Machine shops still load lathes, mills and presses by hand, and the heavier parts wear people out. A specialist maker of factory equipment, selling through regional dealers, needs a floor-standing six-axis industrial robot arm that handles 15 kg. Dealers hoist it in, bolt it to concrete and keep it running, so their fitters must be able to change motors, cables and wearing parts on site with hand tools.

It works two shifts in oil mist and metal dust, at 5 to 40 °C. It must hold its pose if power fails, and a trapped person must be freed without drive power. An overrun of any of the three large axes, at full speed and load, must end against a mechanical stop.

It plugs into the maker's existing cabinet. This has three 150 V DC servo outputs (17 A, 44 A for one second), three of 90 V (5.5 A, 15 A for one second) and 24 V supplies, one of them live while the servo outputs are off.

This is a middle-priced machine: cost matters, but a day's stoppage matters more. The maker has a general machine shop, sheet-metal work, welding, painting and assembly, and buys from foundries, forges, moulders, gear cutters, electronics firms and bearing and drive suppliers.

| Target | Limit |
|---|---|
| Yearly volume | 300 |
| Load | 15 kg, centred 100 mm ahead of the tool face and 50 mm off its axis |
| Tool face looking down, 800 mm above the floor | serves 600 to 1,250 mm from the turning axis |
| Reach behind, base not turned, at 1,500 mm height | at least 1,000 mm |
| Base swing | at least 280°, at 90°/s |
| Repeatability | 0.3 mm |
| Mass | at most 600 kg |
| Height when moved | at most 2,000 mm |
| Base with its plugs | within a 1,200 mm circle |
| Tool face | ISO 9409-1-63-4-M6 |

---

**Reach in front and behind**

I number the axes A1 (base) to A6 (tool face). The shoulder stands 750 mm above the floor, the upper arm is 750 mm long, the forearm 700 mm, and the tool face is 130 mm beyond the wrist centre. With the tool face looking down at 800 mm, the wrist centre is at 930 mm. At 600 mm out the elbow is bent 129° from straight. The far end is set by the shoulder's 70° forward travel.

Reaching behind without turning the base means the forearm must pass overhead. A parallel rod from the shoulder would keep the elbow motor low, but its dead points lie 180° apart, so the elbow could not swing far to both sides. I drive the elbow directly, with 135° either way from straight. The price is an 18 kg motor 567 mm up the arm: 18 × 9.81 × 0.567 × sin 70° = 94 N m at the shoulder when the arm is fully forward.

**A fork for the forearm's tail**

A single-beam arm would be simpler to cast, but the forearm would hang beside it and twist it. I use two beams with 176 mm between them, and the forearm swings through, tail and all. The column has two cheeks for the same reason. At shoulder and elbow a gearbox carries the near side and a thin ball bearing on a hollow trunnion carries the far side. The cables pass through the trunnions.

**Wrist motors behind the elbow**

Three 3.5 kg motors at the wrist would add 10.5 × 9.81 × 0.7 = 72 N m at the elbow, and their cables would limit the roll. Behind the elbow they act as a counterweight. Three concentric shafts carry the drives forward: 30 mm outside, 20 mm in the middle and 12 mm inside. Mitre gears and belts take A5 and A6 on through the wrist. No cable passes A4, so it rolls 250° either way.

The 12 mm shaft is about 0.88 m between bearings and would whirl near 1,900 rpm, below the motor's 3,000. A PTFE band at mid length halves the span and so raises that about fourfold. The three wrist axes are coupled, and the controller must correct for it.

**Torque from the cabinet's outputs**

The 150 V outputs suit a DC servo motor of 7 N m rated, 18 N m peak and 3,000 rpm; one type serves A1 to A3. Its 2.2 kW lie within 150 × 17 = 2,550 W, and the wrist motors' 0.4 kW within 90 × 5.5 = 495 W. Strain wave gearboxes of ratio 100 have almost no backlash. A belt in front of each gives up speed for torque, and lets a motor come off without opening its gearbox. I count on 70% of rated motor torque, or on the gearbox's rating if that is lower.

- **A1:** ratio 160 gives 780 N m rated and 110°/s. Moving energy is about 380 J at 1.92 rad/s, hence 206 kg m². The 1,500 N m peak reaches full speed in 0.26 s.
- **A2:** ratio 200 gives 7 × 200 × 0.7 = 980 N m. I estimate 1,050 N m from arm and load at full reach, which is too much. A gas spring between column and arm pulls 4.85 kN on a 150 mm lever there, or 728 N m. The motor is left with about 320.
- **A3:** the gearbox limits it to 450 N m. The load takes 15 × 9.81 × 0.93 = 137 N m and the wrist an estimated 110. The rest of the forearm, heavier at its tail, pulls the other way.
- **A5:** the load acts 235 mm from the axis, so 35 N m, and the bend head adds a few more. The rating is 47. A4 has 85 N m for the same load.
- **A6:** the load 50 mm off its axis asks 7 N m of 28.

**A hollow base for the harness**

A motor in line with A1 would block the middle. With the motor to one side, the harness rises through a 62 mm guide tube in the gearbox. Below, it lies in a loop on a pan in the drum's foot. About 1.45 m is free to twist, so 160° either way is 110° per metre, against 180 for the torsion cables I specify. A crossed roller slewing ring, 344 by 484 mm, carries the whole arm, so the A1 gearbox needs no output bearing.

Connectors in the column's cheeks part the base harness from the arm's. Two trunk cables run to a junction box on the forearm, and six short cables go on to the wrist motors. Tool hoses run outside, with four plugged threads on the roll housing for a holder.

**Stopping a runaway axis**

Polyurethane blocks end the travel of A1, A2 and A3 one degree past the controller's range. I estimate peak forces of 28, 36 and 14 kN. The parts behind them are therefore solid: a steel block let into the iron base, ledges cast into the column, and a steel wedge let into the forearm tube.

**Castings at 300 a year**

Die-casting tools for pieces this large would not pay back at 300 a year, and welded frames would need many fixtures and much machining. Sand castings suit the volume. They ask for 1 to 2° of draft on most walls, 3 mm of stock on main seats, and slim posts for small screws, which freeze with the walls around them. The base is grey iron, since its weight loads no axis. Turntable, column, arm, forearm housing, motor frame, wrist housing and the deep covers are A356 aluminium, with main walls of 8 mm and more and covers of 4 to 5 mm. Round pieces such as the shoulder and elbow trunnions, forearm tube and pulleys are turned from 6061. Flat covers, plates and the pan are laser-cut.

Motors, gearboxes, slewing ring, bearings, belts, mitre gears, gas spring, switches and connectors are bought.

**Building it, and the dealer's fitter**

Assembly goes upward: base and ring, turntable with the A1 drive, column, upper arm, forearm housing, then tube and shafts. The wrist's cross shafts are built up on the bench. The harness is clamped with A1 and A3 at mid travel. The motors come off from outside. Most belts lie under screwed covers, the rear ones behind two windows in the motor frame. The A1 belt is the awkward one: the harness must be unplugged at both cheeks and at the A1 motor, and its earth lug undone.

**Check against the brief**

Five changes required below before release are not yet in the model: it still has the A2 and A3 brakes acting through the belts, nothing to hold A4 to A6 when a belt breaks, open ways for mist to the belts, A1 buffer shoes of S235, and no clamp for fitting the gas spring full.

- **Load:** met on static torque at every axis, by the figures above. Gearbox and bearing life over two shifts has to be worked out.
- **Tool face down at 800 mm:** met, 527 to 1,400 mm.
- **Reach behind at 1,500 mm:** met, 1,085 mm with the upper arm leaning 20° back.
- **Base swing:** met, 320° at 110°/s.
- **Repeatability:** to be tested. Half a degree of play ahead of the A5 gearbox is 0.005° after it, or 0.01 mm at the tool face.
- **Mass:** estimated at 450 kg. The castings may bring it above 500; to be summed from the model before release, and weighed.
- **Height when moved:** met, 1,753 mm with the upper arm upright and the forearm level.
- **Base with plugs:** met, about 1,000 mm.
- **Hoisting and bolting down:** four M20 eye bolts and eight holes for M20 anchors; the pull on both is still to be calculated.
- **Tool face:** met: four M6 on 63 mm, a 40 mm pilot, 80 mm across.
- **Volume:** the processes suit 300 a year. **Cost:** not costed; quotes are needed before release.
- **Power failure:** missed if a belt of A2 to A6 is broken. With its belt whole, the A2 brake holds 16 × 200 = 3,200 N m. It acts through the belt, though, so a broken belt lets its axis move. Before release the brakes of A2 and A3 must move to their gearboxes' inputs, where they also hold the arm while a belt or motor is off. Without the belt's 2:1 the A2 brake holds 16 × 100 = 1,600 N m there, still above the 1,050 of arm and load without the gas spring. Their mounts, and room for them under the covers, have to be worked out, and must leave the ratchet's way to the belt wheels free. A way to hold A4 to A6 when a belt breaks must be found too.
- **Freeing a person:** four buttons on the base open the brakes of A1, A4, A5 and A6 from the 24 V supply. With A2 or A3 released like that, the arm could sink on the person, so a hand ratchet winds each of them clear against its closed brake. It fits a 14 mm hexagon in the belt wheel, behind a yellow plug in the cover. At A2 the brake asks 16 × 2 = 32 N m and the arm about 320 / 100 = 3, or some 90 N on a 400 mm ratchet. One turn moves the arm 3.6°, which is 94 mm at a reach of 1.5 m. Ratchet and long bit come with each robot, to hang beside it, and a brake that has slipped is tested before work goes on. The time it takes has to be tried.
- **Overrun:** to be tested. The buffers are a last resort and need inspection after a blow at speed. At 28 kN the shoes on the A1 buffers, 10 mm of S235, bend at about 250 MPa and take a set, so before release they must be of C45, like their block.
- **Oil mist and dust:** to be tested. Joints and gear chambers are sealed. Open vents, and the gaps of 2 to 5 mm round the plates of the three large motors, would let mist and dust in to the main belts. So each vent holds a disc of sintered bronze, and foam strips fill the gaps. They also hold back cooling air, and the heat under the covers must be measured at 40 °C, and a start at 5 °C tried. Mist can still pass the 7 mm drain holes behind the belt covers and in the column's sole, turntable and forearm housing, an 11 mm key hole in the motor frame, and the foot of the arm's near beam, which is open toward the elbow's belt. Before release rubber plugs must shut those holes, and a foam pad round the cables the beam's foot.
- **Service on site:** possible with hand tools, but for the gas spring, which is filled after it is pinned; before release it needs a clamp that lets it be fitted full. Times to be tested, the A1 belt first.

design.py (build123d, millimetres) builds the pieces and their assembly, and ends with product, the parts list, where each made piece names the folder of its shop programs. Its other words: bodies: what moves as one, the first standing still; joins: how the copies of a body hold; joints: a tree, each at 0 in the pose drawn; loops: pins that close a linkage; couples: gears, screws, belts and cables; cables: drawn only; order: each copy with the way it comes from, and how far; show: about six seconds of the product at work; stands: false if it is held, hung or bolted down; mounted: what a wall, door or bench holds; yearly: how many are made in a year; spec: the ratings, loads, sizes and flows of such a product; drives: what moves each axis; tools: tool points with their payload. Part 1 of 5:

FILE: design.py
"""Six-axis floor robot for 15 kg: drum base, two-cheeked column, forked upper arm, in-line wrist driven from behind the elbow."""
import math
from functools import cache
from types import SimpleNamespace as Sizes

from build123d import *


def polar(r, angle, x=0, y=0):
    return x + r * math.cos(math.radians(angle)), y + r * math.sin(math.radians(angle))


def bolt_circle(d, count, start=None):
    return [polar(d / 2, (180 / count if start is None else start) + 360 * k / count) for k in range(count)]


def pairs(*points):
    return [(side * x, y) for x, y in points for side in (1, -1)]


def both_sides(*points):
    return [(x, side * y) for x, y in points for side in (1, -1)]


def symmetric(*corners):
    """A closed outline from its right half, given from the bottom up."""
    return [*corners, *((-x, *rest) for x, *rest in reversed(corners))]


def rectangle(x0, x1, y0, y1, r=0):
    return [(x0, y0, r), (x1, y0, r), (x1, y1, r), (x0, y1, r)]


def belt_centres(length, pitch, small, large):
    free = (length - pitch * (small + large) / 2) / 4
    return round(free + math.sqrt(free**2 - (pitch * (large - small) / math.pi) ** 2 / 8), 2)


# ---- Axes, and the pose
TOP, SHOULDER_Z, UPPER_ARM, FOREARM, FLANGE = 370, 750, 750, 700, 130
SWING, LEAN, DIP = 12, 19.5, 5
A1_TRAVEL, A2_BACK, A2_FORWARD, A3_TRAVEL, A4_TRAVEL, A5_TRAVEL, A6_TRAVEL = 160, 60, 70, 135, 250, 120, 270
STOCK, DRAFT, FIT = 3, 1.5, 0.04  # machining stock, draft of the patterns, play of a spigot
EDGE_BREAK, SPOT_D, SPOT_DEPTH = 0.4, 14, 1.5  # of the large pieces' cut edges; the spot faces under the cast covers' screws
COVER_POST, POST_DRAFT, LOBE = 14, 1, 14  # posts and lobes for small screws are slim, so that they freeze with the walls that feed them
WIDE_PILOT, WIDE_FIT = 120, 0.16  # wider pilots are milled round, and get more play
FLOAT = 0.5  # of a shaft's second bearing, and of the A1 gear set's output in its case
GRIP, BOND = 0.01, 0.08  # of a ball bearing's ring in its seat; play of a wide thin ring, which is bonded in and so stays round
RING_PLAY = 0.06  # of the slewing ring's pilots: it alone carries A1, and the gear set centres itself on it within its wider play
CLEARANCE = {3: 3.4, 4: 4.5, 5: 5.5, 6: 6.6, 8: 9, 10: 11, 12: 13.5, 16: 17.5, 20: 22}
PITCH = {3: 0.5, 4: 0.7, 5: 0.8, 6: 1, 8: 1.25, 10: 1.5, 12: 1.75, 16: 2, 20: 2.5}

# z = 0 is the output's side of the case flange, the input is at +z
GEAR_65 = Sizes(d=276, flange=20, pilot=228, pilot_l=12, boss=200, boss_z=44, out=220, out_z=78, hub=103, bore=80, hub_z=52,
                case_m=10, case_holes=bolt_circle(256, 12), out_m=10, out_holes=bolt_circle(190, 12), hub_holes=bolt_circle(91, 6))
GEAR_45 = Sizes(d=190, flange=14, pilot=158, pilot_l=8, boss=140, boss_z=38, out=150, out_z=36, hub=74, bore=52, hub_z=46,
                case_m=6, case_holes=bolt_circle(176, 12), out_m=8, out_holes=bolt_circle(124, 12), hub_holes=bolt_circle(63, 6))
GEAR_32 = Sizes(d=142, flange=12, pilot=118, pilot_l=12, boss=110, boss_z=27, out=116, out_z=38, hub=44, bore=26, hub_z=57,
                case_m=5, case_holes=bolt_circle(132, 12), out_m=5, out_holes=bolt_circle(100, 12))
GEAR_25 = Sizes(d=110, flange=8, pilot=88, pilot_l=8, boss=70, boss_z=12, out=84, out_z=24, hub=15.5, bore=0, hub_z=12,
                case_m=4, case_holes=bolt_circle(99, 8), out_m=5, out_holes=bolt_circle(68, 8))
GEAR_20 = Sizes(d=84, flange=8, pilot=66, pilot_l=6, boss=56, boss_z=14, out=64, out_z=18, hub=20, bore=12, hub_z=14,
                case_m=4, case_holes=bolt_circle(75, 8), out_m=4, out_holes=bolt_circle(51, 8))

# ---- Belts, HTD 8M x 20 and 5M x 9
# The pulleys' grooves are ISO 13050, type H: a round root, flanks that flare by degrees, and rounded tips
HTD_8 = Sizes(pitch=8, under=1.37, depth=3.6, root=2.65, flare=7, tip=0.9, back=2.4, width=20)
HTD_5 = Sizes(pitch=5, under=1.14, depth=2.15, root=1.6, flare=6, tip=0.5, back=1.7, width=9)
MOTOR_TEETH, A1_TEETH, A2_TEETH, A3_TEETH, REAR_TEETH, WRIST_TEETH = 30, 48, 60, 48, 36, 24
A1_CENTRES = belt_centres(800, 8, MOTOR_TEETH, A1_TEETH)
A2_CENTRES = belt_centres(864, 8, MOTOR_TEETH, A2_TEETH)
A3_CENTRES = belt_centres(680, 8, MOTOR_TEETH, A3_TEETH)
REAR_CENTRES = belt_centres(390, 5, REAR_TEETH, REAR_TEETH)
WRIST_CENTRES = 135  # a belt of 395 goes on with 5 of slack, and its idler takes that up
IDLER, IDLER_BEARING, IDLER_THROW, IDLER_FOOT = (-72, 18.2), (15, 32, 9), 3, 3.5  # on the belt's back; its eccentric hub sets 393.5 to 396.8
IDLER_SCREW = (IDLER[0] - IDLER_THROW, IDLER[1])
WHEEL_FLANGE, WHEEL_L, WHEEL_WEB, BELT_Z = 7, 31, 12, 9  # from the reducer's input face
MOTOR_FACE = 55  # from the reducer's input face
RATCHET_HEX, RATCHET_HOLE = 14, 18  # through the belt wheels of A2 and A3, to wind them by hand; and in their covers, for the ratchet's bit

# ---- Motors
MOTOR_D, MOTOR_PILOT, MOTOR_SHAFT, MOTOR_SHAFT_L, MOTOR_HOLES = 196, 130, 24, 50, bolt_circle(165, 4)
MOTOR_STEPS = (34, 62, 88, 138, 182, 222)  # front shell, magnet ring, rear shell, brake, tacho, encoder
MOTOR_PLUGS, MOTOR_PLUG_Y = ((22, 112), (-22, 112)), 100  # power and feedback: across, along; their mouths
PLATE_T, PLATE = 15, rectangle(-111, 111, -110, 135, 10)
PLATE_HOLES = pairs((92, 115), (92, -92))
# Foam strips round the plates, drawn squeezed: in the covers' windows they end level with the cover, and A1's fills the gap to the column's sole over the tub
PLATE_SEAL, PLATE_SEAL_RISE = rectangle(-112.9, 112.9, -111.9, 136.9, 11.9), 3
A1_PLATE_SEAL = [(-115.9, 68, 0), (115.9, 68, 0), (115.9, A1_CENTRES - 104.1, 12), (-115.9, A1_CENTRES - 104.1, 12)]
SMALL_FLANGE, SMALL_PILOT, SMALL_SHAFT, SMALL_SHAFT_L, SMALL_HOLES = 90, 80, 14, 40, bolt_circle(100, 4)
SMALL_HOLE, SMALL_SLIDE = 7, 2  # the A4 and A5 motors slide on screws M5 and in wide pilots, to set their belts
SMALL_STEPS = (10, 84, 112, 134)  # flange, body, brake, encoder
SMALL_PLUGS, SMALL_PLUG_Y = (52, 98), 58

# ---- Base, in its own frame: the niches lie on its axes
DRUM_R, DRUM_FOOT_R, DRUM_PARTING, DRUM_H, LAND_R = 392, 387.5, 262, 288, 397
BAND_Z, BAND_H, BAND_T, BAND_SCREW_Z, BAND_SCREWS = 265, 95, 3, 276, range(-5, 355, 30)
BAND_SEAM, BAND_GAP = 130, 0.4  # degrees; the band is open at the back, so that its screws draw it on
BAND_SECTION = rectangle(LAND_R, LAND_R + BAND_T, BAND_Z, BAND_Z + BAND_H, EDGE_BREAK)
DECK_UNDER, DECK_TOP, RING_Z, HUB_UNDER = 187, 197, 205, 180
PILLAR, NICHE, FOOT_H, FLOOR_HOLES = rectangle(290, 400, -78, 78, 14), rectangle(303, 430, -63, 63, 12), 26, (338.5, 32)
FORK_ANGLE, FORK_SLOT, FORK_FRAME, FORK_FRAME_T = -56, symmetric((102, -5, 0), (98, 115, 14)), 22, 4
FORK_WALL = rectangle(312, 400, -170, 116, 14)  # shuts each opening off from the harness; the robot is lifted by its eye bolts
PANEL_ANGLE, PANEL_SPAN, PANEL_Z, PANEL_H, PANEL_T, PANEL_SCREWS = -23, 24, 14, 244, 2, pairs((10, 30), (10, 228))
HAND_HOLE = rectangle(-50, 50, 50, 165, 15)
PLUG_ANGLE, PLUG_FACE, PLUG_WINDOW = 30, 403, rectangle(-68, 68, 48, 178, 10)
PLUG_PLATE, PLUG_PLATE_T, PLUG_PLATE_HOLES = rectangle(-85, 85, 25, 215, 6), 5, pairs((77, 36), (77, 204))
PLUGS, PLUG_CUTOUT, PLUG_HOLES = ((-36, 113), (36, 113)), (36, 86), pairs((16, 51.5), (16, -51.5))  # size 16B
BRAKE_ANGLE, BUTTONS, BUTTON_D, BUTTON_L = 60, [(22 * k - 33, 155) for k in range(4)], 12, 18  # a second plate, with release buttons for the brakes of A1, A4, A5 and A6
BOARD, BOARD_HOLES, BOARD_Z, STANDOFF = (132, 70), pairs((62, 30), (62, -30)), 90, 25
POLE, HEADER_H, SUPPLY_HEADER, BUTTON_HEADER, BRAKE_HEADER = 5.08, 11.8, (-54, 0), (10, -24), (10, 24)  # the middles of the board's three headers
PAN_R, PAN_Z, PAN_T, PAN_HOLES, PAN_BOSS = 290, 9, 4, bolt_circle(560, 4, 0), rectangle(269, 300, -13, 13, 9)
TAB_X, TAB_HALF, TAB_TOP, CLAMP_Z = 232, 50, 106, 60  # the pan's tab, toward the plugs
# The harness comes down the axis and lies in a loop on the pan: 1.45 m are free between its two clamps, which makes 110 degrees a metre at either end of A1's travel
LOOP_R, LOOP = 85, [(0, 0, 44), (0, 180, 44), (-185, 180, 44), (-185, -180, 44), (115, -180, 44), (115, 0, CLAMP_Z)]
GREASE_ANGLE, GREASE_Z = 150, 28  # the slewing ring's port, above its seat
DRAINS, DECK_CABLE_HOLE, DECK_CABLE_D, EARTH = both_sides((150, 60), (-150, 60)), polar(275, 24), 10, polar(300, 40)
RING_ID, RING_OD, RING_H, RING_OUTER_HOLES, RING_INNER_HOLES = 344, 484, 54, bolt_circle(460, 12), bolt_circle(368, 12, 9)  # every second hole of the ring is used, and only those are drawn
GUIDE_D, GUIDE_BORE, GUIDE_SEAT, GUIDE_L = 70, 62, 68, 180
STOP_R, STOP_ANGLE, STOP_PIN, STOP_PIN_L, STOP_HEAD, STOP_HEAD_L = 350, 9, 30, 100, 34, 34  # the pin ends 8 above the pillars
STOP_MARGIN = 1  # degrees from the end of a range to its buffer
# A1's stop: a steel block, let into a solid pedestal opposite the pin, has a cellular buffer and a steel shoe on each side. Arm, load and rotor bring 380 J at full speed and reach: 50 of stroke, 28 kN
BLOCK_ANGLE, BLOCK_SEAT, BLOCK_TOP, BLOCK_FOOT, BLOCK_HOLES, BLOCK_SINK = STOP_ANGLE + 180, 252, 318, rectangle(318, 382, -28, 28, 10), [(338, 0), (364, 0)], 13
BLOCK_PEDESTAL, REAR_NICHE_TOP, BLOCK_FOOT_H, FOOT_PLAY = rectangle(300, 400, -45, 45, 12), 220, 12, 0.1
A1_BUFFER, A1_BUFFER_R, A1_BUFFER_ANGLE, SHOE_T = (60, 50, 75), 347, 11, 10  # wide, high and long; it lies along the pin's path at that angle from the block
A1_BUFFER_ROOT = STOP_R * math.sin(math.radians(180 - A1_TRAVEL - STOP_MARGIN - A1_BUFFER_ANGLE)) - STOP_PIN / 2 - SHOE_T - A1_BUFFER[2]
SWITCH_R, SWITCH_HOLES = 306, pairs((17, 0))
# Each reference switch sees a steel cam over one half of its axis's travel and overrun, and none over the other: radii, angles, and the screws' radius and angles
A1_CAM = Sizes(radii=(288, 312), angles=(-3, 172), screws=(300, (0, 36, 72, 108, 136, 166)))
A2_CAM = Sizes(radii=(196, 228), angles=(-25, 46), screws=(204, (-18, 10, 40)))
A3_CAM = Sizes(radii=(170, 195), angles=(55, 196), screws=(108, (75, 130, 185)))
A1_CAM_HOLES, A2_CAM_HOLES, A3_CAM_HOLES = ([polar(cam.screws[0], angle) for angle in cam.screws[1]] for cam in (A1_CAM, A2_CAM, A3_CAM))
CAM_T, CAM_SINK, CAM_SPOKE, A1_CAM_Z = 4, 9, 18, 298

# ---- Turntable
TABLE_R, TABLE_UNDER, TABLE_FACE, TUB_R, TUB_UNDER = 392, 353, 367, 199, RING_Z + 2 + RING_H
A1_SEAT = TOP + PLATE_T - MOTOR_FACE - GEAR_65.hub_z
TABLE_LAND = [(-358, -114, 6), (-325, -116, 6), (-325, -205, 15), (-300, -220, 15), (318, -220, 6), (340, -190, 6), (340, -150, 4), (318, -148, 2), (318, 60, 6), (238, 220, 6), (-300, 220, 15), (-325, 205, 15), (-325, 116, 6), (-358, 114, 6)]
TABLE_RIB, TABLE_RIB_UNDER, TABLE_RIB_ANGLES = rectangle(205, 380, -5, 5, 3), 328, (0, 36, 72, 108, 136, 224, 252, 288, 324)
TROUGH, TROUGH_FLOOR = rectangle(-301, -150, -58, 58, 50), 324  # round the A1 belt
TUB_DRAINS = bolt_circle(314, 4)
A1_PLATE_HOLES = [(y - A1_CENTRES, x) for x, y in PLATE_HOLES]
STOP_BOSS, STOP_RIB = 60, [(STOP_R + side * half, z) for side, half, z in ((-1, 11, 330), (1, 11, 330), (1, 12, TABLE_UNDER + 1), (-1, 12, TABLE_UNDER + 1))]  # under the stop pin, and from it to the next ribs
STOP_BLOCK, STOP_BLOCK_H, STOP_HOLES = rectangle(-24, 26, -42, 42, 6), 50, both_sides((0, 28))

# ---- Column: outlines are x, z and the corner's radius
CHEEK_IN, CHEEK_FLOOR, CHEEK_OUT, SOLE_TOP = 152, 164, 215, 390
NEAR_CHEEK = [(-245, 365, 0), (337, 365, 0), (337, 812, 5), (283, 812, 20), (246, 843, 30), (80, 945, 150), (-85, 945, 150), (-245, 846, 20)]
FAR_CHEEK = [(-245, 365, 0), (222, 365, 0), (186, 560, 60), (192, 622, 14), (236, 604, 30), (300, 644, 40), (355, 596, 6), (355, 818, 8), (296, 818, 30), (66, 945, 150), (-85, 945, 150), (-182, 885, 12), (-245, 885, 8)]
FAR_POCKET = [(-229, 384, 14), (198, 384, 14), (168, 560, 60), (172, 650, 20), (220, 680, 20), (220, 838, 20), (56, 930, 130), (-80, 930, 130), (-229, 836, 14)]
NEAR_HOLLOW, HOLLOW_FLOOR = rectangle(266, 323, 402, 772, 6), 188
NEAR_BEVEL, NEAR_PLUG = 14, (-172, 757)
NOSE_POCKETS = [([(236, 628, 8), (302, 664, 30), (341, 632, 4), (341, 762, 6), (236, 702, 8)], 200), ([(250, 724, 5), (338, 775, 5), (326, 806, 5), (243, 762, 5)], 168)]
SOLE = [(-320, -203, 12), (-298, -214, 12), (315, -214, 0), (315, 58, 10), (236, 214, 10), (-298, 214, 12), (-320, 203, 12), (-320, 116, 6), (-104, 116, 12), (-104, -116, 12), (-320, -116, 6)]
SOLE_HOLES, SOLE_SEAT, SOLE_DOWELS = both_sides((205, 105), (262, 88), (-297, 140), (-297, 186)), 388, [(280, -165), (-262, 165)]
SOLE_HOLE, SOLE_WASHER, RING_WASHER = 18.5, (17, 30, 0, 3), (13, 24, 0, 2.5)  # hardened washers spread the M16 and M12 on the cast aluminium: 180 and 135 MPa
SOLE_DRAINS, CHEEK_DRAINS = both_sides((-60, 110), (130, 110)), [(-195, 450), (140, 430), (-170, 790), (165, 800)]  # they also take the fixture's studs
A2_SEAT, TRUNNION_SEAT = 195, 170
ARM_CABLE_D, CLAMP_T, SLIT = 44, 6, 0.2
SOLE_OPENING, SOLE_COVER_D, SOLE_COVER_HOLES = 150, 190, bolt_circle(170, 4)  # over the A1 belt's wheel
CLAMP_PLATE, CLAMP_HOLES, CLAMP_GAP = rectangle(-48, 48, -42, 42, 8), pairs((38, 24), (38, -24)), 10  # screwed down on four standoffs, it squeezes 12 of rubber to 10
# Cables, power before feedback: diameter, lane through the sole, place of the connector in a cheek
A1_LEADS, A2_LEADS = [(10, polar(21, 230), None), (8, polar(21, 190), None)], [(10, polar(21, -75), (0, 455)), (8, polar(21, -40), (44, 455))]
A3_LEADS, TRUNKS = [(10, polar(21, 55), (22, 492)), (8, polar(21, 145), (-44, 450))], [(12, polar(20, 100), (0, 455)), (12, (0, 0), (-22, 492))]
A2_SWITCH_LEAD, A3_SWITCH_LEAD = (5, polar(21, -10), (88, 455)), (5, polar(21, 20), (44, 445))
NEAR_CONNECTORS, FAR_CONNECTORS = ([place for *_, place in leads] for leads in ((*A2_LEADS, A2_SWITCH_LEAD), (*A3_LEADS, *TRUNKS, A3_SWITCH_LEAD)))
CONNECTOR_D, TRUNK_CONNECTOR_D, CONNECTOR_L, CONNECTOR_THREAD, SOCKET_HOLE = 26, 30, 52, 19, 20.5  # with its plug, which stands between the cheeks
A3_HUB_LANES, TRUNK_HUB_LANES = (11, -11), (9, -9)
EARTH_LEAD, COLUMN_EARTH = (5, polar(21, 257), None), (60, -120)
FEEDING_LEDGE = [(182, 410, 0), (200, 410, 0), (174, 560, 0), (178, 640, 0), (160, 640, 5), (156, 560, 60)]  # along the foot of the far cheek's front rim: it feeds the rim from the sole
COLUMN_COVER_HOLES = [(-216, 405), (183, 405), (-216, 826), (207, 828), (-216, 615), (-12, 917)]
SHOULDER_COVER, SHOULDER_COVER_Y, COVER_WALL = symmetric((240, 373, 12), (240, 842, 16), (82, 940, 170)), 305, 5
SHOULDER_COVER_HOLES, SHOULDER_VENTS = pairs((190, 412), (190, 688), (96, 898)), pairs((80, 822))
EARTH_WASHER = 0.7  # its teeth cut through the paint, and earth the cover that carries the motor's sockets
SHOULDER_SOCKETS, SHOULDER_WINDOW, SHOULDER_SOCKET_Y, SOCKET_THREAD = (634, 592), 724, -268, 12
EYE_Y = 186  # however a ring stands, it clears the arm plates by 4
EYES, EYE_TURNS = [(305, -EYE_Y, 809), (325, EYE_Y, 815), (-20, -EYE_Y, 941), (-213, EYE_Y, 882)], (30, 90, -20, 0)
# It travels with the upper arm upright and the forearm level, on four slings from a frame: the centre of mass is then 100 inside the eyes. The fourth eye and its boss
REAR_EYE_BOSS = rectangle(-235, -190, 826, 872, 8)
ROOF_SWITCH, ROOF_SWITCH_WIDE, TYPE_PLATE, TYPE_PLATE_T, TYPE_PLATE_AT = (152, -174), 42, rectangle(-18, 18, -75, 75, 2), 1.5, (-174, 668)
ANCHOR, ANCHOR_R, LUG_IN, LUG_OUT, PIN_D, LEVER_R = (300, 465), 55, 19, 45, 20, 150
EYE_WIDE, PIN_SHIM = 35, 1.5  # the lugs' faces are left as cast, and each pin's shim is chosen to suit them
LEVER = polar(LEVER_R, math.degrees(math.atan2(ANCHOR[1] - SHOULDER_Z, ANCHOR[0])))  # in line with the anchor when the arm is upright

# ---- Upper arm, about A2
BEAM_IN, BEAM_FLOOR, BEAM_OUT, BEAM_HALF, DISC_R, RIM = 88, 98, 143, 132, 220, 10
HEAD = [(x, UPPER_ARM + z, r) for x, z, r in ((BEAM_HALF, -305, 120), (228, -30, 90), (160, 135, 110), (60, 198, 110))]
BEAM = symmetric((DISC_R, -DISC_R, DISC_R - 1), (DISC_R, 110, DISC_R - 1), (BEAM_HALF, 184, 16), *HEAD)
ARM_HUB = symmetric((124, -124, 123), (124, 60, 150), (62, 200, 45))
# A2's stops: at either end a block of solid polyurethane stands on a ledge of the near cheek, and meets the near beam's rim
A2_BUFFER, A2_BUFFER_R, A2_BUFFER_Y = (65, 55, 100), 230, 118  # wide, high and long; its place along the arm, and its foot's across it
A2_BUFFER_PADS, PAD_RIB, PAD_RIB_DIP = pairs((108, 216)), 12, symmetric((70, -140, 0), (20, -123, 20))  # pads inside the near beam's rim take the blow; a rib ties them, and dips under the cables
BUFFER_LEDGE = [(0, -37, 0), (55, -37, 10), (55, 6, 10), (0, 37, 0)]  # at its root, about the middle of its face, which has the draft of the rim
BUFFER_EAR, EAR_RIB = [(-235, 545, 0), (-235, 790, 0), (-348, 690, 15), (-348, 605, 15)], rectangle(-235, -130, 702, 718)  # of the near cheek, for the rear ledge
A3_BUFFER_RIBS = pairs((129, UPPER_ARM - 298), (140, UPPER_ARM - 266))  # ribs behind the far beam's rim take the blow of the elbow's buffers: their outer ends
HUB_TRUNK_LANE, HUB_SWITCH_LANE = -6, 12
A3_SEAT, HUB_PAD, HUB_CABLE_HOLE, BEAM_RIBS = 116, 97, (0, 162), (-62, 62)
A2_BEARING, A3_BEARING, A4_BEARING, A5_BEARING = (180, 225, 22), (120, 150, 16), (30, 55, 13), (65, 85, 10)  # 61836, 61824, 6006, 61813
HUB_BORE = 126  # cut with the far seats; the near side is set true to it
A2_BEARING_Y, A2_TRUNNION_HOLES, A3_TRUNNION_HOLES = 118, bolt_circle(252, 8), bolt_circle(176, 8)
ELBOW_COVER, ELBOW_COVER_Y = symmetric((BEAM_HALF - 3, UPPER_ARM - 314, 12), *HEAD[1:]), 220
ELBOW_COVER_HOLES = [(x, UPPER_ARM + z) for x, z in (*pairs((142, 108), (140, -160)), (0, 160))]
ELBOW_VENTS = [(x, UPPER_ARM + z) for x, z in ((0, 70), *pairs((60, -24)))]
ELBOW_SIDE_VENTS, ARM_PLATE_VENTS = [(-189, UPPER_ARM - 170), (-154, UPPER_ARM - 208), (-171, UPPER_ARM - 270)], [(-26, 230), (70, 355)]  # y, z in the belt cover's front wall; x, z
VENT_D, VENT_FILTER_T = 9, 3  # each vent holds a filter disc, flush with its wall
ARM_PLATE, ARM_PLATE_T, ARM_PLATE_HOLES = rectangle(-BEAM_HALF + 2, BEAM_HALF - 2, 215, UPPER_ARM - 315, 8), 3, pairs((112, 240), (112, 410))
A3_SWITCH, A3_SWITCH_TURN, A3_SWITCH_SIZE, A3_SWITCH_HOLES = (52, UPPER_ARM - 178), -55, (80, 56), pairs((50, 0))
BEAM_DRAINS = [*pairs((95, 300)), (146, 70), (-170, -30), (-60, UPPER_ARM + 135)]  # they also take the fixture's studs
ARM_CABLE_Z, ARM_GROMMET = (376, 336), 28  # the motor's plugs pass the grommets' holes

# ---- Forearm, about A3: x runs to the wrist
HOUSING = [(-288, -236, 0), (-170, -222, 150), (130, -124, 200), (278, -90, 66), (278, 94, 66), (130, 128, 200), (-105, 203, 120), (-288, 203, 0)]
HOUSING_HALF, HOUSING_PAD, HOUSING_WALL, HOUSING_REAR, NOSE_X, NOSE_D, NOSE_PILOT = 81, 85, 8, -285, 300, 170, 124
NOSE_HOLES = bolt_circle(150, 8)
# A3's stop: a steel wedge, let into the far side of the forearm tube, has a cellular buffer on each face, which meets the far beam. Forearm, load and rotor bring 195 J at full speed: 41 of stroke, 14 kN
ELBOW_POST_X, ELBOW_POST_SEAT, ELBOW_POST_FOOT, ELBOW_POST_LEVELS = 345, 77, rectangle(-41, 16, -20, 20, 10), (10, 60)  # about its screw
WEDGE_APEX, WEDGE_BACK, ELBOW_BUFFER, ELBOW_BUFFER_ANGLE = -16, 28, (50, 50, 70), 37  # wide, high and long; degrees from the forearm's axis
HOUSING_DRAINS = [(-170, 140), (-170, -160), *both_sides((185, 50))]  # they also take the fixture's studs
HOUSING_STUDS, HOUSING_SINK, ROLL_STUDS, ROLL_SINK = pairs((36, 26), (36, -26)), (18, 6), bolt_circle(100, 4, 0), (12, 6)  # for fixtures' studs, through the rear wall and the roll housing's floor, with their heads sunk
SHAFT_GUARD, SHAFT_GUARD_SEAT = (50, 47, -271.5, 304.5), 50.2  # diameter, bore, from, to: it keeps the trunks off the A4 shaft
FRAME = rectangle(-78, 78, -245, 210, 18)  # y, z
FRAME_REAR, FRAME_WALL, PEDESTAL = -348, 11, 45  # the cast floor stays 4 behind the A5 belt when that runs against its flange
FRAME_BREAK = 0.5  # of the rim's outer edge
FRAME_HOLES, FRAME_DOWELS = pairs((64, 190), (64, -225), (66, -52), (66, 52)), [(-66, 135), (66, -170)]
FRAME_WINDOWS, FRAME_WINDOW_X = [rectangle(58, 90, 66, 136), rectangle(58, 90, -136, -66)], -327  # y, z: to fit and feel the rear belts
BELT_COVER_X, BELT_COVER, BELT_COVER_T, BELT_COVER_HOLES = -311, rectangle(-24, 24, -153, 153, 5), 2, [(0, -145), (0, 0), (0, 145)]
BOX_X, BOX_Z, BOX, BOX_HOLES = -190, 207, (130, 80, 46), both_sides((55, 30), (-55, 30))
BOX_TERMINALS = 22  # underside of the terminal strip
GUARD_SIDE, GUARD_TOP, GUARD_T, GUARD_HOLES = [(-500, 155, 6), (-292, 155, 6), (-292, 242, 0), (-474, 242, 0)], 248, 3, [(-321, 168), (-302, 168)]
TUBE_L, ROLL_D, ROLL_L, ROLL_NOSE, ROLL_NOSE_L, WRIST_HOLES = 65, 160, 87, 60, 24, [polar(74, 90 * k + side * 10) for k in range(4) for side in (1, -1)]
ROLL_X = NOSE_X + TUBE_L + GEAR_32.flange + GEAR_32.out_z
ROLL_POCKET, ROLL_FLOOR = (31, 66), 24  # room for the reducer's screws
ROLL_PLUGS = [(angle, 52) for angle in (-135, -90, -45, 45)]  # plugged threads for the holder of a tool's hoses
# Concentric shafts: diameter, bore, from, to
A4_SHAFT, A5_SHAFT, A6_SHAFT = (30, 24, -306, 347), (20, 14, -331, 551), (12, 0, -351, 612)
STEADY_X, STEADY_L, STEADY_SINK = 95, 9.7, 0.5  # a guide band in a groove at mid length of each inner shaft: without it the A6 shaft would whirl at 1900 rpm
NEEDLE_SEAT, NEEDLE_L = 15.97, 14  # for a drawn cup of 16
TUBE_BEARING_X = ROLL_X + ROLL_L + ROLL_NOSE_L - 7  # this one locates the A5 shaft, between its gear and a snap ring; the rear bearings float, with room to their pulleys
SNAP_GROOVE = (19.2, TUBE_BEARING_X - 1.3, TUBE_BEARING_X)
TUBE_SEAT, SMALL_SEAT = 32 - 2 * GRIP, 24 - GRIP  # for bearings 6804 and 6901
A5_BELT_X, A4_BELT_X, SMALL_FACE = -331, -315, 12
COUPLING_X, COUPLING_L, COUPLING_SCREWS = -384, 45, (5, 40)

# ---- Wrist, about its centre
WRIST_REAR, WRIST_FLANGE, FORK_IN, FORK_OUT, HEAD_R, APEX = ROLL_X + ROLL_L - FOREARM, 12, 44, 66, 82, -WRIST_CENTRES
WRIST_COVER, WRIST_COVER_Y, WRIST_COVER_WALL = (APEX - 43, 44, 77), 90, 4  # rear end, half height, radius of the round end
WRIST_COVER_ANGLES = (125, 60)
WRIST_COVER_HOLES = both_sides((-104, 33), *(polar(66, angle) for angle in WRIST_COVER_ANGLES))
WRIST_COVER_WEBS = both_sides((-104, 37), *(polar(70, angle) for angle in WRIST_COVER_ANGLES))  # from those screws' bosses to the wall
GASKET_T, WRIST_COVER_RIM, WRIST_DIMPLE = 3, FORK_OUT + 2, 12  # the bosses bear on the housing, and the rim squeezes 3 of closed-cell foam to 2
BEND_R, BEND_HALF, BEND_NOSE, BEND_FLOOR, BEND_ROOM = 52, 42, 90, 20, 80
BEND_BEARINGS, FLANGE_SHAFT_END, END_THREAD = (43, 77), 113.5, 14  # of the flange shaft, whose end screw draws the A6 wave generator against the front one
CROSS_SEAL, BEND_SEAL = (12, 22, 7), (70, 85, 8)  # lip seals DIN 3760: behind each cross shaft's outer bearing, and outside the bend joint's bearing
CROSS_SEAL_Y, A5_BEARING_Y = FORK_OUT - 6.5 - CROSS_SEAL[2], BEND_HALF - BEND_SEAL[2] - 1 - A5_BEARING[2]
# Mastering: at zero a gauge pin passes through the far cheek into the bend housing, and through the tool flange into its nose; a gauge with two pins bridges forearm tube and roll housing from below. A plug then shuts the cheek's hole
MASTER_D, MASTER_L, A4_MASTER, A5_MASTER, A6_MASTER = 5, 8, (50, 12), (66, 0), polar(50, 45)
GREASE_PLUG, GREASE_PLUG_Z = 8, (54, BEND_R - 0.5)  # one to fill and one to drain, in wrist housing and bend housing
CARTRIDGE_D, CARTRIDGE_FLANGE, CARTRIDGE_SEAT, CARTRIDGE_HOLES, GEAR_SEAT, FORK_SEAT = 56, 74, 57, bolt_circle(65, 4), 39, 54
CHAMBER_L, CHAMBER_END = 84, 44  # the room of the mitre gears
LARGE_MITRE, SMALL_MITRE = Sizes(module=2, teeth=25, face=10, hub=36), Sizes(module=1.5, teeth=20, face=6, hub=22)
SHAFT_D, FLAT, CROSS_SHAFT, GEAR_SCREW = 12, 0.5, (18, 82), 33
BARREL_D, BARREL_X, TOOL_D, TOOL_PILOT, TOOL_HOLES, TOOL_PIN = 130, 88, 80, 40, bolt_circle(63, 4), (31.5, 0)  # ISO 9409-1-63-4-M6
BARREL_HOLE, BARREL_HOLE_X = 12, 103


# ---- Features that many pieces share
X, Y, Z = Vector(1, 0, 0), Vector(0, 1, 0), Vector(0, 0, 1)
CUT = Mode.SUBTRACT


def on(axis, level, points):
    """Points of an outline, set at a level along x, y or z."""
    return [Vector({"x": (level, a, b), "y": (a, level, b), "z": (a, b, level)}[axis]) for a, b in points]


def outline(corners, grow=0):
    """A face through corners (a, b, radius), grown outward or shrunk."""
    if sum(p[0] * q[1] - p[1] * q[0] for p, q in zip(corners, corners[1:] + corners[:1])) < 0:
        corners = corners[::-1]
    points, arcs = [Vector(a, b) for a, b, _ in corners], []
    for k, (point, (*_, r)) in enumerate(zip(points, corners)):
        come, go = (point - points[k - 1]).normalized(), (points[(k + 1) % len(points)] - point).normalized()
        turn = math.atan2(come.cross(go).Z, come.dot(go))
        point = point + (come + go).cross(Z) * (grow / (1 + come.dot(go)))
        r = r and max(r + grow * math.copysign(1, turn), 3)
        run = r * math.tan(abs(turn) / 2)
        arcs.append((point - come * run, point + (go - come).normalized() * r * (1 / math.cos(turn / 2) - 1), point + go * run, r))
    edges = []
    for (start, middle, end, r), following in zip(arcs, arcs[1:] + arcs[:1]):
        edges += [Edge.make_three_point_arc(start, middle, end)] if r else []
        edges.append(Edge.make_line(end, following[0]))
    return Face(Wire(edges))


def prism(corners, axis, start, end, draft=0, edge=0, grow=0):
    """An outline extruded along an axis, narrowing by the draft; edge rounds its far end."""
    way, across = {"x": (X, Y), "y": (-Y, X), "z": (Z, X)}[axis]
    flip = 1 if (end - start) * sum(way) > 0 else -1
    with BuildPart() as body:
        extrude(outline([(flip * a, b, r) for a, b, r in corners], grow), abs(end - start), taper=draft)
        if edge:
            fillet(body.edges().group_by(Axis.Z)[-1], edge)
    return Plane(on(axis, start, [(0, 0)])[0], across * flip, way * flip) * body.part.solid()


def parted(corners, axis, half, draft=DRAFT, edge=0, grow=0):
    """A prism with draft both ways from a parting at 0."""
    return prism(corners, axis, 0, half, draft, edge, grow).fuse(prism(corners, axis, 0, -half, draft, edge, grow))


def section(profile):
    """A lathe profile (radius, z, chamfer), with its chamfers laid in."""
    points = []
    for k, (r, z, *broken) in enumerate(profile):
        here = Vector(r, z)
        points += [here + (Vector(profile[j % len(profile)][:2]) - here).normalized() * broken[0] for j in (k - 1, k + 1)] if broken else [here]
    return [(round(p.X, 3), round(p.Y, 3)) for p in points]


def turned(profile, mode=Mode.ADD):
    revolve(Plane.XZ * Face(Wire.make_polygon(section(profile))), Axis.Z, mode=mode)


def rounds(points, way, d, length, mode=Mode.ADD):
    add([Solid.make_cylinder(d / 2, length, Plane(p, z_dir=way)) for p in points], mode=mode)


def holes(points, way, d, depth):
    rounds(points, way, d, depth, CUT)


def sinks(points, way, d, depth):
    """Counterbores that end in the drill's point."""
    holes(points, way, d, depth)
    add([Solid.make_cone(d / 2, 0, 0.3 * d, Plane(p + way * depth, z_dir=way)) for p in points], mode=CUT)


def seat(point, way, d, depth, lead=0.8):
    """A bore for a spigot or a bearing, with its lead-in."""
    holes([point], way, d, depth)
    add(Solid.make_cone(d / 2 + lead, d / 2, lead, Plane(point, z_dir=way)), mode=CUT)


def bosses(tips, way, d, length, draft=DRAFT, mode=Mode.ADD):
    """Round bosses, d across at their tips, widening along way."""
    add([Solid.make_cone(d / 2, d / 2 + length * math.tan(math.radians(draft)), length, Plane(p, z_dir=way)) for p in tips], mode=mode)


def face_outlines(part, way, level):
    """The outlines of the flat faces that look along way, at that level."""
    return [face.outer_wire() for face in part.faces().filter_by(GeomType.PLANE) if face.normal_at().dot(way) > 0.9999 and abs(face.center().dot(way) - level) < 0.01]


def break_edges(part, way, level):
    chamfer([edge for wire in face_outlines(part, way, level) for edge in wire.edges()], EDGE_BREAK)


def dowel_slot(plane, dowels, d):
    """The second dowel's hole is a short slot that points at the first, so that both go in."""
    (a, b), (x, y) = dowels
    with BuildSketch(plane) as slot:
        with Locations((x, y)):
            SlotOverall(d + 2, d, rotation=math.degrees(math.atan2(y - b, x - a)))
    return slot.sketch.face()


def bar(x0, x1, y0, y1, z0, z1):
    return Solid.make_box(abs(x1 - x0), abs(y1 - y0), abs(z1 - z0), Plane((min(x0, x1), min(y0, y1), min(z0, z1))))


def spun(angle, shape):
    return Rot(0, 0, angle) * shape


def radial(angle, r, z):
    """A point on a round wall, and the way out of it."""
    return Vector(*polar(r, angle), z), Vector(polar(1, angle))


CENTRE, SHOULDER, ELBOW = [(0, 0)], [(0, SHOULDER_Z)], [(0, UPPER_ARM)]


# ---- Base
def drum_radius(z):
    return DRUM_FOOT_R + (DRUM_R - DRUM_FOOT_R) * (z - 5) / (DRUM_PARTING - 5)


def panel_screws():
    return [radial(PANEL_ANGLE + angle, drum_radius(PANEL_Z + z), PANEL_Z + z) for angle, z in PANEL_SCREWS]


A1_SWITCH, BLOCK_PLACE = Pos(SWITCH_R, 0, DRUM_PARTING) * Rot(0, 0, 90), Rot(0, 0, BLOCK_ANGLE) * Pos(0, 0, BLOCK_SEAT)


@cache
def base_casting():
    with BuildPart() as base:
        turned([(0, 5), (DRUM_FOOT_R, 5), (DRUM_R, DRUM_PARTING), (LAND_R, DRUM_PARTING), (LAND_R - 0.5, DRUM_H), (0, DRUM_H)])
        add([spun(angle, prism(rectangle(340, PLUG_FACE + 6, -93, 93, 8), "z", DRUM_PARTING, 15, 1)) for angle in (PLUG_ANGLE, BRAKE_ANGLE)])
        # Above and under the deck, with the seats of slewing ring and reducer
        turned([(0, RING_Z), (125, RING_Z), (127, DECK_TOP, 3), (201, DECK_TOP, 3), (203, RING_Z + 4), (255, RING_Z + 4), (257, DECK_TOP, 3), (383, DECK_TOP, 4), (386, DRUM_H), (0, DRUM_H)], CUT)
        turned([(0, 5), (380, 5), (376.5, DECK_UNDER, 4), (252, DECK_UNDER, 3), (250, 178), (210, 178), (208, DECK_UNDER, 3), (114, DECK_UNDER, 3), (112, HUB_UNDER - STOCK), (0, HUB_UNDER - STOCK)], CUT)
        within = Solid.make_cone(384, 389.5, DRUM_PARTING + STOCK, Plane((0, 0, -STOCK)))
        pillar = prism(PILLAR, "z", DECK_TOP - 5, -STOCK, 1).fuse(prism(PILLAR, "z", DECK_TOP - 5, DRUM_PARTING, 1)) & within
        rib = prism(rectangle(125, 300, -6, 6), "z", DECK_UNDER + 2, 120, 1.5)
        add([spun(90 * k, part) for k in range(4) for part in (pillar, rib, prism(PAN_BOSS, "z", DECK_UNDER + 2, PAN_Z + PAN_T, 1))])
        wall = prism(FORK_WALL, "z", DECK_UNDER + 2, 5, 1).cut(prism(FORK_WALL, "z", 5, DECK_UNDER + 2, 1, grow=-10)) & within
        rim = prism(FORK_SLOT, "x", 340, 420, grow=FORK_FRAME) & revolved([(383, 5), (DRUM_FOOT_R + FORK_FRAME_T, 5), (DRUM_R + FORK_FRAME_T, DRUM_PARTING), (383, DRUM_PARTING)])
        add([spun(FORK_ANGLE + turn, part) for turn in (0, 180) for part in (wall, rim)])
        add(spun(BLOCK_ANGLE, prism(BLOCK_PEDESTAL, "z", DECK_TOP - 5, DRUM_PARTING, 1)) & within)
        add([spun(90 * k, prism(NICHE, "z", FOOT_H, REAR_NICHE_TOP if k == 2 else DRUM_PARTING - 12)) for k in range(4)], mode=CUT)
        add([spun(FORK_ANGLE + turn, prism(FORK_SLOT, "x", 350, 420)) for turn in (0, 180)], mode=CUT)
        add(spun(PANEL_ANGLE, prism(HAND_HOLE, "x", 360, 420)), mode=CUT)
        add([spun(angle, part) for angle in (PLUG_ANGLE, BRAKE_ANGLE) for part in (prism(PLUG_WINDOW, "x", 355, 420), bar(PLUG_FACE, 420, -99, 99, 0, 220))], mode=CUT)
    return base.part


def make_base():
    with BuildPart() as base:
        add(base_casting())
        add(bar(-400, 400, -400, 400, -STOCK, 0), mode=CUT)
        holes(on("z", HUB_UNDER, CENTRE), -Z, 232, STOCK)
        seat((0, 0, RING_Z + 4), -Z, RING_OD + RING_PLAY, 4)
        seat((0, 0, RING_Z), -Z, GEAR_65.out, RING_Z - A1_SEAT + GEAR_65.out_z)
        seat((0, 0, A1_SEAT - GEAR_65.out_z), -Z, GUIDE_SEAT, 25)
        holes(on("z", HUB_UNDER, GEAR_65.out_holes), Z, CLEARANCE[10], 25)
        holes(on("z", RING_Z, RING_OUTER_HOLES), -Z, 12, 30)
        holes(on("z", DECK_TOP, DRAINS), -Z, 7, 12)
        holes(on("z", DECK_TOP, [DECK_CABLE_HOLE]), -Z, DECK_CABLE_D, 12)
        holes(on("z", DECK_TOP, [EARTH]), -Z, 6, 12)
        add(BLOCK_PLACE * prism(BLOCK_FOOT, "z", 0, DRUM_PARTING - BLOCK_SEAT), mode=CUT)
        holes([(BLOCK_PLACE * Pos(x, y)).position for x, y in BLOCK_HOLES], -Z, 12, 21)
        holes(on("z", PAN_Z + PAN_T, PAN_HOLES), Z, 6, 14)
        point, out = radial(GREASE_ANGLE, DRUM_R - 12, RING_Z + GREASE_Z)
        holes([point], out, 13, 14)
        holes([(A1_SWITCH * Pos(x, y)).position for x, y in SWITCH_HOLES], -Z, 5, 13)
        holes([Vector(x, y).rotate(Axis.Z, 90 * k) for k in range(4) for x, y in both_sides(FLOOR_HOLES)], Z, CLEARANCE[20], FOOT_H)
        for point, out in [radial(angle, LAND_R, BAND_SCREW_Z) for angle in BAND_SCREWS] + panel_screws():
            holes([point + out], -out, 6, 17)
        for angle in (PLUG_ANGLE, BRAKE_ANGLE):
            holes([p.rotate(Axis.Z, angle) for p in on("x", PLUG_FACE, PLUG_PLATE_HOLES)], -Vector(polar(1, angle)), 6, 14)
    return base.part


def buffer_face(side):
    """The middle of a face of the buffer block, looking out of it."""
    along, out = Vector(polar(1, side * A1_BUFFER_ANGLE)), Vector(polar(1, side * (A1_BUFFER_ANGLE + 90)))
    return Plane(along * A1_BUFFER_R + out * A1_BUFFER_ROOT + Z * (BLOCK_TOP - BLOCK_SEAT - A1_BUFFER[1] / 2), along, out)


def buffer_block_outline():
    inner, outer = (buffer_face(1).from_local_coords((side * A1_BUFFER[0] / 2, 0)) for side in (-1, 1))
    return [(point.X, side * point.Y, 0) for point, side in ((inner, -1), (outer, -1), (outer, 1), (inner, 1))]


def make_buffer_block():
    """Origin: on A1, level with its foot"""
    high = BLOCK_TOP - BLOCK_SEAT
    with BuildPart() as block:
        extrude(outline(BLOCK_FOOT, -FOOT_PLAY), BLOCK_FOOT_H)
        extrude(outline(buffer_block_outline()), high)
        holes(on("z", 0, BLOCK_HOLES), Z, CLEARANCE[12], high)
        holes(on("z", high, BLOCK_HOLES), -Z, 20, BLOCK_SINK)
    return block.part


def make_buffer_shoe():
    """It spreads the stop pin's push over its buffer"""
    wide, high, _ = A1_BUFFER
    with BuildPart() as shoe:
        extrude(outline(rectangle(-wide / 2, wide / 2, -high / 2, high / 2, 3)), SHOE_T)
    return shoe.part


def make_guard_band():
    with BuildPart() as band:
        revolve(spun(BAND_SEAM, Plane.XZ * Face(Wire.make_polygon(section(BAND_SECTION)))), Axis.Z, 360 - BAND_GAP)
        for point, out in (radial(angle, LAND_R - 1, BAND_SCREW_Z) for angle in BAND_SCREWS):
            holes([point], out, 8, 6)
    return band.part


PANEL_R = drum_radius(PANEL_Z + PANEL_H / 2) + 0.05
PANEL_LEAN = math.degrees(math.atan2(DRUM_R - DRUM_FOOT_R, DRUM_PARTING - 5))


def make_base_panel():
    """Origin: the middle of the inner face."""
    with BuildPart() as panel:
        strip = Plane.XZ * outline(rectangle(PANEL_R, PANEL_R + PANEL_T, -PANEL_H / 2, PANEL_H / 2))
        revolve(Pos(-PANEL_R, 0) * spun(-PANEL_SPAN / 2, strip), Axis((-PANEL_R, 0, 0), Z), PANEL_SPAN)
        for point, out in (radial(angle, PANEL_R - 1, z - PANEL_H / 2) for angle, z in PANEL_SCREWS):
            holes([point - X * PANEL_R], out, 8, 5)
    return panel.part


def make_connector_plate():
    with BuildPart() as plate:
        extrude(outline(PLUG_PLATE), PLUG_PLATE_T)
        holes(on("z", 0, PLUG_PLATE_HOLES), Z, CLEARANCE[6], PLUG_PLATE_T)
        for x, y in PLUGS:
            extrude(outline(rectangle(x - PLUG_CUTOUT[0] / 2, x + PLUG_CUTOUT[0] / 2, y - PLUG_CUTOUT[1] / 2, y + PLUG_CUTOUT[1] / 2, 3)), PLUG_PLATE_T, mode=CUT)
            holes(on("z", 0, [(x + a, y + b) for a, b in PLUG_HOLES]), Z, 4, PLUG_PLATE_T)
    return plate.part


def make_brake_plate():
    with BuildPart() as plate:
        extrude(outline(PLUG_PLATE), PLUG_PLATE_T)
        holes(on("z", 0, PLUG_PLATE_HOLES), Z, CLEARANCE[6], PLUG_PLATE_T)
        holes(on("z", 0, [(x, BOARD_Z + y) for x, y in BOARD_HOLES]), Z, 4.2, PLUG_PLATE_T)
        holes(on("z", 0, BUTTONS), Z, BUTTON_D + 0.3, PLUG_PLATE_T)
    return plate.part


PAN_SCREWS = [tuple(Vector(point).rotate(Axis.Z, -PLUG_ANGLE))[:2] for point in PAN_HOLES]
PAN_NOTCH, STANDOFF_HOLE = rectangle(TAB_X - 3 * PAN_T, PAN_R + 9, -TAB_HALF - 6, TAB_HALF + 6), 7.1


def make_harness_pan():
    """Its underside is z = 0, and x runs to the plugs"""
    with BuildPart() as pan:
        rounds([(0, 0, 0)], Z, 2 * PAN_R, PAN_T)
        extrude(outline(PAN_NOTCH), PAN_T, mode=CUT)
        root, top = PAN_NOTCH[0][0], TAB_TOP - PAN_Z
        add(prism([(root, 0, 0), (TAB_X + PAN_T, 0, 2 * PAN_T), (TAB_X + PAN_T, top, 0), (TAB_X, top, 0), (TAB_X, PAN_T, PAN_T), (root, PAN_T, 0)], "y", -TAB_HALF, TAB_HALF))
        holes([(TAB_X, 0, CLAMP_Z - PAN_Z)], X, GUIDE_BORE, PAN_T)
        holes(on("x", TAB_X, [(y, CLAMP_Z - PAN_Z + z) for y, z in CLAMP_HOLES]), X, STANDOFF_HOLE, PAN_T)
        holes(on("z", 0, PAN_SCREWS), Z, 8, PAN_T)
    return pan.part


# ---- Turntable and column
STOP_PLACE = Rot(0, 0, STOP_ANGLE) * Pos(STOP_R + 3, 0, TOP)
STOP_SCREWS = [tuple((STOP_PLACE * Pos(x, y)).position)[:2] for x, y in STOP_HOLES]

@cache
def turntable_casting():
    with BuildPart() as table:
        turned([(0, TUB_UNDER - 4), (207, TUB_UNDER - 4), (210, TUB_UNDER + 6), (212, TABLE_UNDER, 4), (TABLE_R - 0.5, TABLE_UNDER, 2), (TABLE_R, TABLE_FACE, 2), (0, TABLE_FACE)])
        add([prism(TABLE_LAND, "z", TABLE_FACE, TOP + STOCK), STOP_PLACE * prism(STOP_BLOCK, "z", TABLE_FACE - TOP, STOCK, grow=2)])
        add(prism(TROUGH, "z", TABLE_UNDER + 1, TROUGH_FLOOR - 10, 2, 8, grow=11))
        add([spun(angle, prism(TABLE_RIB, "z", TABLE_UNDER + 1, TABLE_RIB_UNDER, 2)) for angle in TABLE_RIB_ANGLES])
        bosses(on("z", TABLE_UNDER - 10, SOLE_HOLES), Z, 36, 11, 8)
        bosses(on("z", TABLE_RIB_UNDER, [polar(STOP_R, STOP_ANGLE)]), Z, STOP_BOSS, TABLE_UNDER + 1 - TABLE_RIB_UNDER, 2)
        bosses(on("z", A1_CAM_Z, A1_CAM_HOLES), Z, 14, TABLE_UNDER + 1 - A1_CAM_Z, 3)
        revolve(Plane.XZ * Face(Wire.make_polygon(STOP_RIB)), Axis.Z, TABLE_RIB_ANGLES[1])
        # The tub for reducer and belt, with two lobes for the motor plate
        lobes = [prism(rectangle(-230, x + 13, y - 14, y + 14, 12), "z", A1_SEAT, TOP + 9, 1) for x, y in A1_PLATE_HOLES[:2]]
        tub = Solid.make_cone(TUB_R - 2, TUB_R, TOP - A1_SEAT, Plane((0, 0, A1_SEAT + STOCK)))
        add([tub.cut(*lobes), prism(TROUGH, "z", TOP + STOCK, TROUGH_FLOOR, 2, 5)], mode=CUT)
        bosses([(0, 0, TUB_UNDER - 5)], Z, GEAR_65.pilot - 8, 30, 2, CUT)
    return table.part


def make_turntable():
    with BuildPart() as table:
        add(turntable_casting())
        add(bar(-400, 400, -400, 400, TOP, TOP + STOCK), mode=CUT)
        break_edges(table.part, Z, TOP)
        turned([((RING_ID - RING_PLAY) / 2, TUB_UNDER), (215, TUB_UNDER), (215, TUB_UNDER - 4), ((RING_ID - RING_PLAY) / 2, TUB_UNDER - 4)], CUT)
        holes(on("z", A1_SEAT, CENTRE), Z, GEAR_65.d + 2, STOCK + 1)
        seat((0, 0, A1_SEAT), -Z, GEAR_65.pilot, 25)
        holes(on("z", A1_SEAT, GEAR_65.case_holes), -Z, 10, 25)
        holes(on("z", A1_SEAT, RING_INNER_HOLES), Z, RING_WASHER[1] + 1, TOP - A1_SEAT)
        holes(on("z", A1_SEAT, RING_INNER_HOLES), -Z, CLEARANCE[12], 25)
        holes(on("z", TUB_UNDER - 4, TUB_DRAINS), Z, 7, 25)
        holes(on("z", A1_CAM_Z, A1_CAM_HOLES), Z, 4, 10)
        holes(on("z", TOP, SOLE_HOLES), -Z, 16, 30)
        holes(on("z", TOP, SOLE_DOWELS), -Z, 12, 20)
        holes(on("z", TOP, A1_PLATE_HOLES + STOP_SCREWS), -Z, 10, 22)
        seat((*polar(STOP_R, STOP_ANGLE), TOP), -Z, STOP_PIN, TOP - TABLE_RIB_UNDER, 0.5)
    return table.part


def make_stop_block():
    with BuildPart() as block:
        extrude(outline(STOP_BLOCK), STOP_BLOCK_H)
        add(prism([(2, STOP_BLOCK_H, 0), (26, STOP_BLOCK_H - 24, 0), (26, STOP_BLOCK_H, 0)], "y", -45, 45), mode=CUT)
        holes([(-3, 0, 0)], Z, STOP_HEAD, STOP_HEAD_L)
        holes(on("z", 0, STOP_HOLES), Z, CLEARANCE[10], STOP_BLOCK_H)
        holes(on("z", 35, STOP_HOLES), Z, 18, STOP_BLOCK_H)
    return block.part


A2_PLATE_HOLES = [(x, SHOULDER_Z - A2_CENTRES + y) for x, y in PLATE_HOLES]
A2_PLATE_Y, SHOULDER_POST_Y = A2_SEAT + GEAR_65.hub_z + MOTOR_FACE - PLATE_T, SHOULDER_COVER_Y - COVER_WALL - 3


def roof_switch():
    """On the slope of the near cheek, which leans outward by its draft."""
    (x0, z0, _), (x1, z1, _), (x, y) = NEAR_CHEEK[4], NEAR_CHEEK[5], ROOF_SWITCH
    along = Vector(x0 - x1, 0, z0 - z1).normalized()
    up, lean = along.cross(Y), math.tan(math.radians(DRAFT))
    return Plane(Vector(x, y, z0 + (z1 - z0) * (x - x0) / (x1 - x0)) + up * (y + CHEEK_IN) * lean, along, up - Y * lean).location


def on_column_front(y, z):
    """On the near cheek's front, which has draft."""
    return Plane((NEAR_CHEEK[1][0] + (y + CHEEK_IN) * math.tan(math.radians(DRAFT)), y, z), Y, X).location * Rot(0, -DRAFT, 0)


def ledge_root(side):
    """The middle of a ledge's face at its root, turned as the upper arm is when it meets that buffer: side is 1 in front and -1 behind."""
    travel, draft = A2_FORWARD if side > 0 else A2_BACK, (HOLLOW_FLOOR - BEAM_IN) * math.tan(math.radians(DRAFT))
    return Pos(0, 0, SHOULDER_Z) * Rot(0, side * (travel + STOP_MARGIN), 0) * Pos(side * (BEAM_HALF + A2_BUFFER[2] - draft), -HOLLOW_FLOOR, A2_BUFFER_R)


@cache
def column_casting():
    with BuildPart() as column:
        near = prism(NEAR_CHEEK, "y", -CHEEK_IN, -CHEEK_OUT, DRAFT)
        add(near.cut(prism([(244, -CHEEK_OUT, 0), (345, -CHEEK_OUT, 0), (345, -CHEEK_OUT + NEAR_BEVEL, 0)], "z", 300, 900)))
        add(prism(FAR_CHEEK, "y", CHEEK_IN, CHEEK_OUT, DRAFT, 4))
        add([prism(SOLE, "z", TOP - 5, SOLE_TOP) & bar(-400, 400, -CHEEK_IN - 1, CHEEK_IN + 1, 0, 500), bar(303, 315, -CHEEK_IN - 1, LUG_OUT, TOP, 440)])
        add([prism(rectangle(-320, -235, TOP - 5, SOLE_TOP + 1), "y", side * CHEEK_IN, side * 206, DRAFT) for side in (1, -1)])
        # Pockets, bosses and posts under the covers
        add([prism(SHOULDER_COVER, "y", -CHEEK_OUT, -CHEEK_FLOOR, 2, 5, -13), prism(FAR_POCKET, "y", CHEEK_OUT, CHEEK_FLOOR, 2, 5)], mode=CUT)
        add(prism(FEEDING_LEDGE, "y", CHEEK_FLOOR - 1, CHEEK_FLOOR + 18, 2))
        add(prism(NEAR_HOLLOW, "y", -CHEEK_IN, -HOLLOW_FLOOR, 3, 5), mode=CUT)
        add([prism(pocket, "y", CHEEK_IN, floor, 3) for pocket, floor in NOSE_POCKETS], mode=CUT)
        bosses(on("y", -A2_SEAT - STOCK, SHOULDER), Y, GEAR_65.d + 6, A2_SEAT - CHEEK_IN)
        bosses(on("y", TRUNNION_SEAT + STOCK, SHOULDER), -Y, 276, TRUNNION_SEAT - CHEEK_IN)
        bosses(on("y", -A2_PLATE_Y - STOCK, A2_PLATE_HOLES), Y, 26, A2_PLATE_Y - CHEEK_IN)
        bosses(on("y", -SHOULDER_POST_Y - STOCK, SHOULDER_COVER_HOLES), Y, COVER_POST, SHOULDER_POST_Y - CHEEK_IN, POST_DRAFT)
        bosses(on("y", CHEEK_OUT, COLUMN_COVER_HOLES), -Y, 26, CHEEK_OUT - CHEEK_FLOOR + 1)
        add(prism(BUFFER_EAR, "y", -CHEEK_IN, -HOLLOW_FLOOR, DRAFT))
        add(prism(EAR_RIB, "y", -CHEEK_FLOOR + 1, -A2_SEAT + 2, 2))  # from the ear to the reducer's boss
        add([ledge_root(side) * prism([(side * x, z, r) for x, z, r in BUFFER_LEDGE], "y", 0, HOLLOW_FLOOR - BEAM_IN, DRAFT) for side in (1, -1)])
        add(prism(rectangle(-50, 10, 905, 935, 10), "y", -CHEEK_FLOOR + 1, -CHEEK_OUT + 6, DRAFT))
        add(prism(REAR_EYE_BOSS, "y", CHEEK_FLOOR - 1, CHEEK_OUT - 6, DRAFT))
        for side in (1, -1):
            bosses(on("y", side * CHEEK_IN, SHOULDER), Y * side, GEAR_65.pilot - 8, 50, DRAFT, CUT)
            # Anchor of the balancer
            add(prism([(*polar(ANCHOR_R, 45 + 60 * k, *ANCHOR), 8) for k in range(6)], "y", side * LUG_IN, side * LUG_OUT))
        add(bar(262, 310, -LUG_OUT, LUG_OUT, TOP, 436))
        bosses(on("z", TOP + 7, SOLE_DRAINS), -Z, 24, 13, 10, CUT)
        holes(on("z", TOP - 5, CENTRE), Z, SOLE_OPENING, SOLE_TOP - TOP + 5)
    return column.part
